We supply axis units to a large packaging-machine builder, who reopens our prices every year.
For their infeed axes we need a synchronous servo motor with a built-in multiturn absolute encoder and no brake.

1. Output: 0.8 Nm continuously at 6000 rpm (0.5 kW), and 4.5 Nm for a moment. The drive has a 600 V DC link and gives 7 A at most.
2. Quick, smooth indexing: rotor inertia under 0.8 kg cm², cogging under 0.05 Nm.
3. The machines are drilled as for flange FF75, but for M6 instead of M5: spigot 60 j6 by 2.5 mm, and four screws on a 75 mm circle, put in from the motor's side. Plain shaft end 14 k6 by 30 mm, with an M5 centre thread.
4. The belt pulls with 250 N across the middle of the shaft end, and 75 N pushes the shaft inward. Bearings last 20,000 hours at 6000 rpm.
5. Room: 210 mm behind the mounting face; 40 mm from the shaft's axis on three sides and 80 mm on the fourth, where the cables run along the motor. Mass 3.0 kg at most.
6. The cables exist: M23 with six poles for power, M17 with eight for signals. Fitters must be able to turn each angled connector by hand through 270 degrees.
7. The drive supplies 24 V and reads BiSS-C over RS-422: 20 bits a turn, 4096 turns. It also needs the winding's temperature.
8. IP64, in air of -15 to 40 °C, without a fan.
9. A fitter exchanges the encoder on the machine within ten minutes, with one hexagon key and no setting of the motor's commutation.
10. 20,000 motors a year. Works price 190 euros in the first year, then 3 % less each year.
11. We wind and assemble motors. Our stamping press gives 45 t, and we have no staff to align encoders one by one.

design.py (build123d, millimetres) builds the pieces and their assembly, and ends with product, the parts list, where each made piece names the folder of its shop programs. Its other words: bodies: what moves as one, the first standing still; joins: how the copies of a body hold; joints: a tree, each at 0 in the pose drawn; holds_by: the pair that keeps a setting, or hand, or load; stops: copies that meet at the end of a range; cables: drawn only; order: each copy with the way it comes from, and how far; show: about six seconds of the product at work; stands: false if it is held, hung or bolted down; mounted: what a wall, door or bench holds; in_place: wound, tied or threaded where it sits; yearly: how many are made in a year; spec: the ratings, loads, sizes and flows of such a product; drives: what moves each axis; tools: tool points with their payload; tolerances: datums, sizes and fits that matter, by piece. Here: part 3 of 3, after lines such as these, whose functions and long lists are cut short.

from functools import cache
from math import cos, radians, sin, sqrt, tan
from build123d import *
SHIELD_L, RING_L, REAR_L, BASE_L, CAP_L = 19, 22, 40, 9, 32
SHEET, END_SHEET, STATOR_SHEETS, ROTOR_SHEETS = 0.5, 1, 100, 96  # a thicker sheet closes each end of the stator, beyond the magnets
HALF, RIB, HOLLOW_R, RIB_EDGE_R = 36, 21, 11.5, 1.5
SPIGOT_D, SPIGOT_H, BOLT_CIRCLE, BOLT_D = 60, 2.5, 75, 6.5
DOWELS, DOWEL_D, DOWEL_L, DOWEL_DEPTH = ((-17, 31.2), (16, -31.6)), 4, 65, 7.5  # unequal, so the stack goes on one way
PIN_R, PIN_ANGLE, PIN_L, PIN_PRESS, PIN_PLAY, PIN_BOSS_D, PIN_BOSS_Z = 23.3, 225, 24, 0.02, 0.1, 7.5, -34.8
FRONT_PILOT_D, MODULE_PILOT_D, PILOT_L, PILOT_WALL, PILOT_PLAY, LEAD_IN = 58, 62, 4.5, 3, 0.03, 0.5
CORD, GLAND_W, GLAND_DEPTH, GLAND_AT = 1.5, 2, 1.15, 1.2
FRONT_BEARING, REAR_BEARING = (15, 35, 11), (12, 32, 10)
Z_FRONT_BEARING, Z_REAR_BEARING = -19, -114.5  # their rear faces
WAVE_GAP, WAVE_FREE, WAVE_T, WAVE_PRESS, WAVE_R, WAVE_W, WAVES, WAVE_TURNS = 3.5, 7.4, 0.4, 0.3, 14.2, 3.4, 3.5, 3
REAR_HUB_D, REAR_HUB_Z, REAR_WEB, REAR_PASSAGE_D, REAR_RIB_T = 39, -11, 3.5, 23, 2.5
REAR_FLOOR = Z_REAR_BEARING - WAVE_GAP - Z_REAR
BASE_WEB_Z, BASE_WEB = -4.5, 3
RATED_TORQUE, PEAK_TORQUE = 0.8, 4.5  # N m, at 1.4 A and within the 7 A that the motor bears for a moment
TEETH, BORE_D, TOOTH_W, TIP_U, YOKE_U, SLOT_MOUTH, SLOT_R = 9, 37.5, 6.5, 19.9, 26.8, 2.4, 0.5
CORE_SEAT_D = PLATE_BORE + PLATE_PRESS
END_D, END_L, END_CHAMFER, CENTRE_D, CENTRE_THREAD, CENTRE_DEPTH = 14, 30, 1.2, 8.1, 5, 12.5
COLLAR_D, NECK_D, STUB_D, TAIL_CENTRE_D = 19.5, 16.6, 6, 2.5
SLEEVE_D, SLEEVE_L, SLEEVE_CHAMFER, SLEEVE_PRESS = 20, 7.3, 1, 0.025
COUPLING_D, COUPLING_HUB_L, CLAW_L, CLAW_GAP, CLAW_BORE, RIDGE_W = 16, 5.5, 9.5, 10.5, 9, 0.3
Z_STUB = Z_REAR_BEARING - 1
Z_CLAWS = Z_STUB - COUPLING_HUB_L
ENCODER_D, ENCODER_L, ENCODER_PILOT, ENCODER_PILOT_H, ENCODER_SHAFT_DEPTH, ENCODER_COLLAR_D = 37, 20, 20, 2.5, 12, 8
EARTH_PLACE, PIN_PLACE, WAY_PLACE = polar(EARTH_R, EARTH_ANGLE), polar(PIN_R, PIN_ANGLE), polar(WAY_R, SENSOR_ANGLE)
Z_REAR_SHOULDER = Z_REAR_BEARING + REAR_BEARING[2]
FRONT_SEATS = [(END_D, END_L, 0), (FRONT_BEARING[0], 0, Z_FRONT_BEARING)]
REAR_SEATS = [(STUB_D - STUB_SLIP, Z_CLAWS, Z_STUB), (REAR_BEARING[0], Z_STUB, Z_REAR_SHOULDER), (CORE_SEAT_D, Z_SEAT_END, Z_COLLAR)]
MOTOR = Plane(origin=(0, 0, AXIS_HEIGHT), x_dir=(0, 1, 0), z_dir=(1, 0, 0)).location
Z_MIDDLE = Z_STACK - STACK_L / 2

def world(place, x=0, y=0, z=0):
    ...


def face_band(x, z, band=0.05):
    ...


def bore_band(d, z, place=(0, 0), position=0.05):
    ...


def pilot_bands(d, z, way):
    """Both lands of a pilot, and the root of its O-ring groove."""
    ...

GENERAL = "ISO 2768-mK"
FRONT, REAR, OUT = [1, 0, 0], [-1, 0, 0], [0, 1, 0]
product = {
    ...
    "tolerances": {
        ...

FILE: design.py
        "Stator ring": {"general": GENERAL, "datums": [[HALF - 3, 0, 0], [FRONT_PILOT_D / 2, 0, RING_L - 3]], "features": [
            bore_band(FRONT_PILOT_D, RING_L - 3), face_band(HALF - 3, RING_L), *[bore_band(DOWEL_D, 3, p) for p in DOWELS]]},
        **{sheet: {"general": GENERAL, "features": [
            {"at": [BORE_D / 2, 0, t / 2], "size": "JS10", "position": 0.12}, *[{"at": [*p, t / 2], "d": DOWEL_D, "size": "H12", "position": 0.12} for p in DOWELS]]}
           for sheet, t in (("Stator lamination", SHEET), ("Stator end lamination", END_SHEET))},
        "Rear shield": {"general": GENERAL, "datums": [[HALF - 3, 0, 0], [REAR_BEARING[1] / 2, 0, (REAR_HUB_Z + REAR_FLOOR) / 2]], "features": [
            {"at": [REAR_BEARING[1] / 2, 0, (REAR_HUB_Z + REAR_FLOOR) / 2], "size": "H7", "position": 0.03, "ra": 0.8},
            face_band(WAVE_R, REAR_FLOOR), face_band(HALF - 3, -REAR_L), bore_band(MODULE_PILOT_D, 3 - REAR_L),
            *[bore_band(DOWEL_D, -3, p) for p in DOWELS], bore_band(DOWEL_D - PIN_PRESS, PIN_BOSS_Z + 3, PIN_PLACE)]},
        "Encoder base": {"general": GENERAL, "datums": [[HALF - 3, 0, 0], [(MODULE_PILOT_D - PILOT_PLAY) / 2, 0, GLAND_AT / 2]], "features": [
            *pilot_bands(MODULE_PILOT_D, 0, 1), *pilot_bands(MODULE_PILOT_D, -BASE_L, -1), bore_band(ENCODER_PILOT, BASE_WEB_Z - 1, position=0.03),
            face_band(ENCODER_D / 2 - 1, BASE_WEB_Z - BASE_WEB), bore_band(DOWEL_D + PIN_PLAY, BASE_WEB_Z - 2, PIN_PLACE)]},
        "Encoder cap": {"general": GENERAL, "features": [bore_band(MODULE_PILOT_D, -3)]},
        "Shaft": {"general": GENERAL, "features": [
            *[{"at": [d / 2, 0, (free + shoulder) / 2], "size": [0, 0.012], "position": 0.02, "ra": 0.4} for d, free, shoulder in (*FRONT_SEATS, REAR_SEATS[1])],  # k6, which starts at +0.001
            {"at": [-CORE_SEAT_D / 2, 0, Z_MIDDLE], "size": "js6", "position": 0.02, "ra": 0.8},
            {"at": [-REAR_SEATS[0][0] / 2, 0, Z_CLAWS + 2], "size": "js6", "position": 0.02, "ra": 0.8},
            face_band(COLLAR_D / 2 - 1, Z_FRONT_BEARING), face_band(1 - NECK_D / 2, Z_REAR_SHOULDER), face_band(STUB_D / 2 + 1.5, Z_STUB)]},
        "Shaft ring": {"general": GENERAL, "features": [{"at": [(FRONT_BEARING[0] - SLEEVE_PRESS) / 2, 0, SLEEVE_L / 2], "size": "H6", "ra": 0.4}]},
        "Coupling hub": {"general": GENERAL, "features": [{"at": [-STUB_D / 2, 0, -COUPLING_HUB_L / 2], "size": "H7"}]},
    },
    "tools": [{"on": "Shaft-1", "at": world(MOTOR, z=END_L / 2), "payload_kg": 25}],
    # Watts are those drawn at the rated point. The motor is rated for air of 40 C; ambient is the air in the cap at the rated loss, round the board
    "spec": {"grams": 2700, "size": [None, 105, 72], "ip": 64, "rpm": 6000, "watts": 570, "ambient": 100, "celsius": [-15, 100],
             "mates": [["Front shield-1", f"PCD {BOLT_CIRCLE}"], ["Shaft-1", f"M{CENTRE_THREAD}"]],
             "loads": [{"on": "Shaft-1", "newtons": 250, "way": [0, 0, -1], "at": world(MOTOR, z=END_L / 2)},
                       {"on": "Shaft-1", "newtons": 75, "way": REAR, "at": world(MOTOR, z=END_L)}, {"joint": "shaft", "newton_metres": PEAK_TORQUE}]},
}
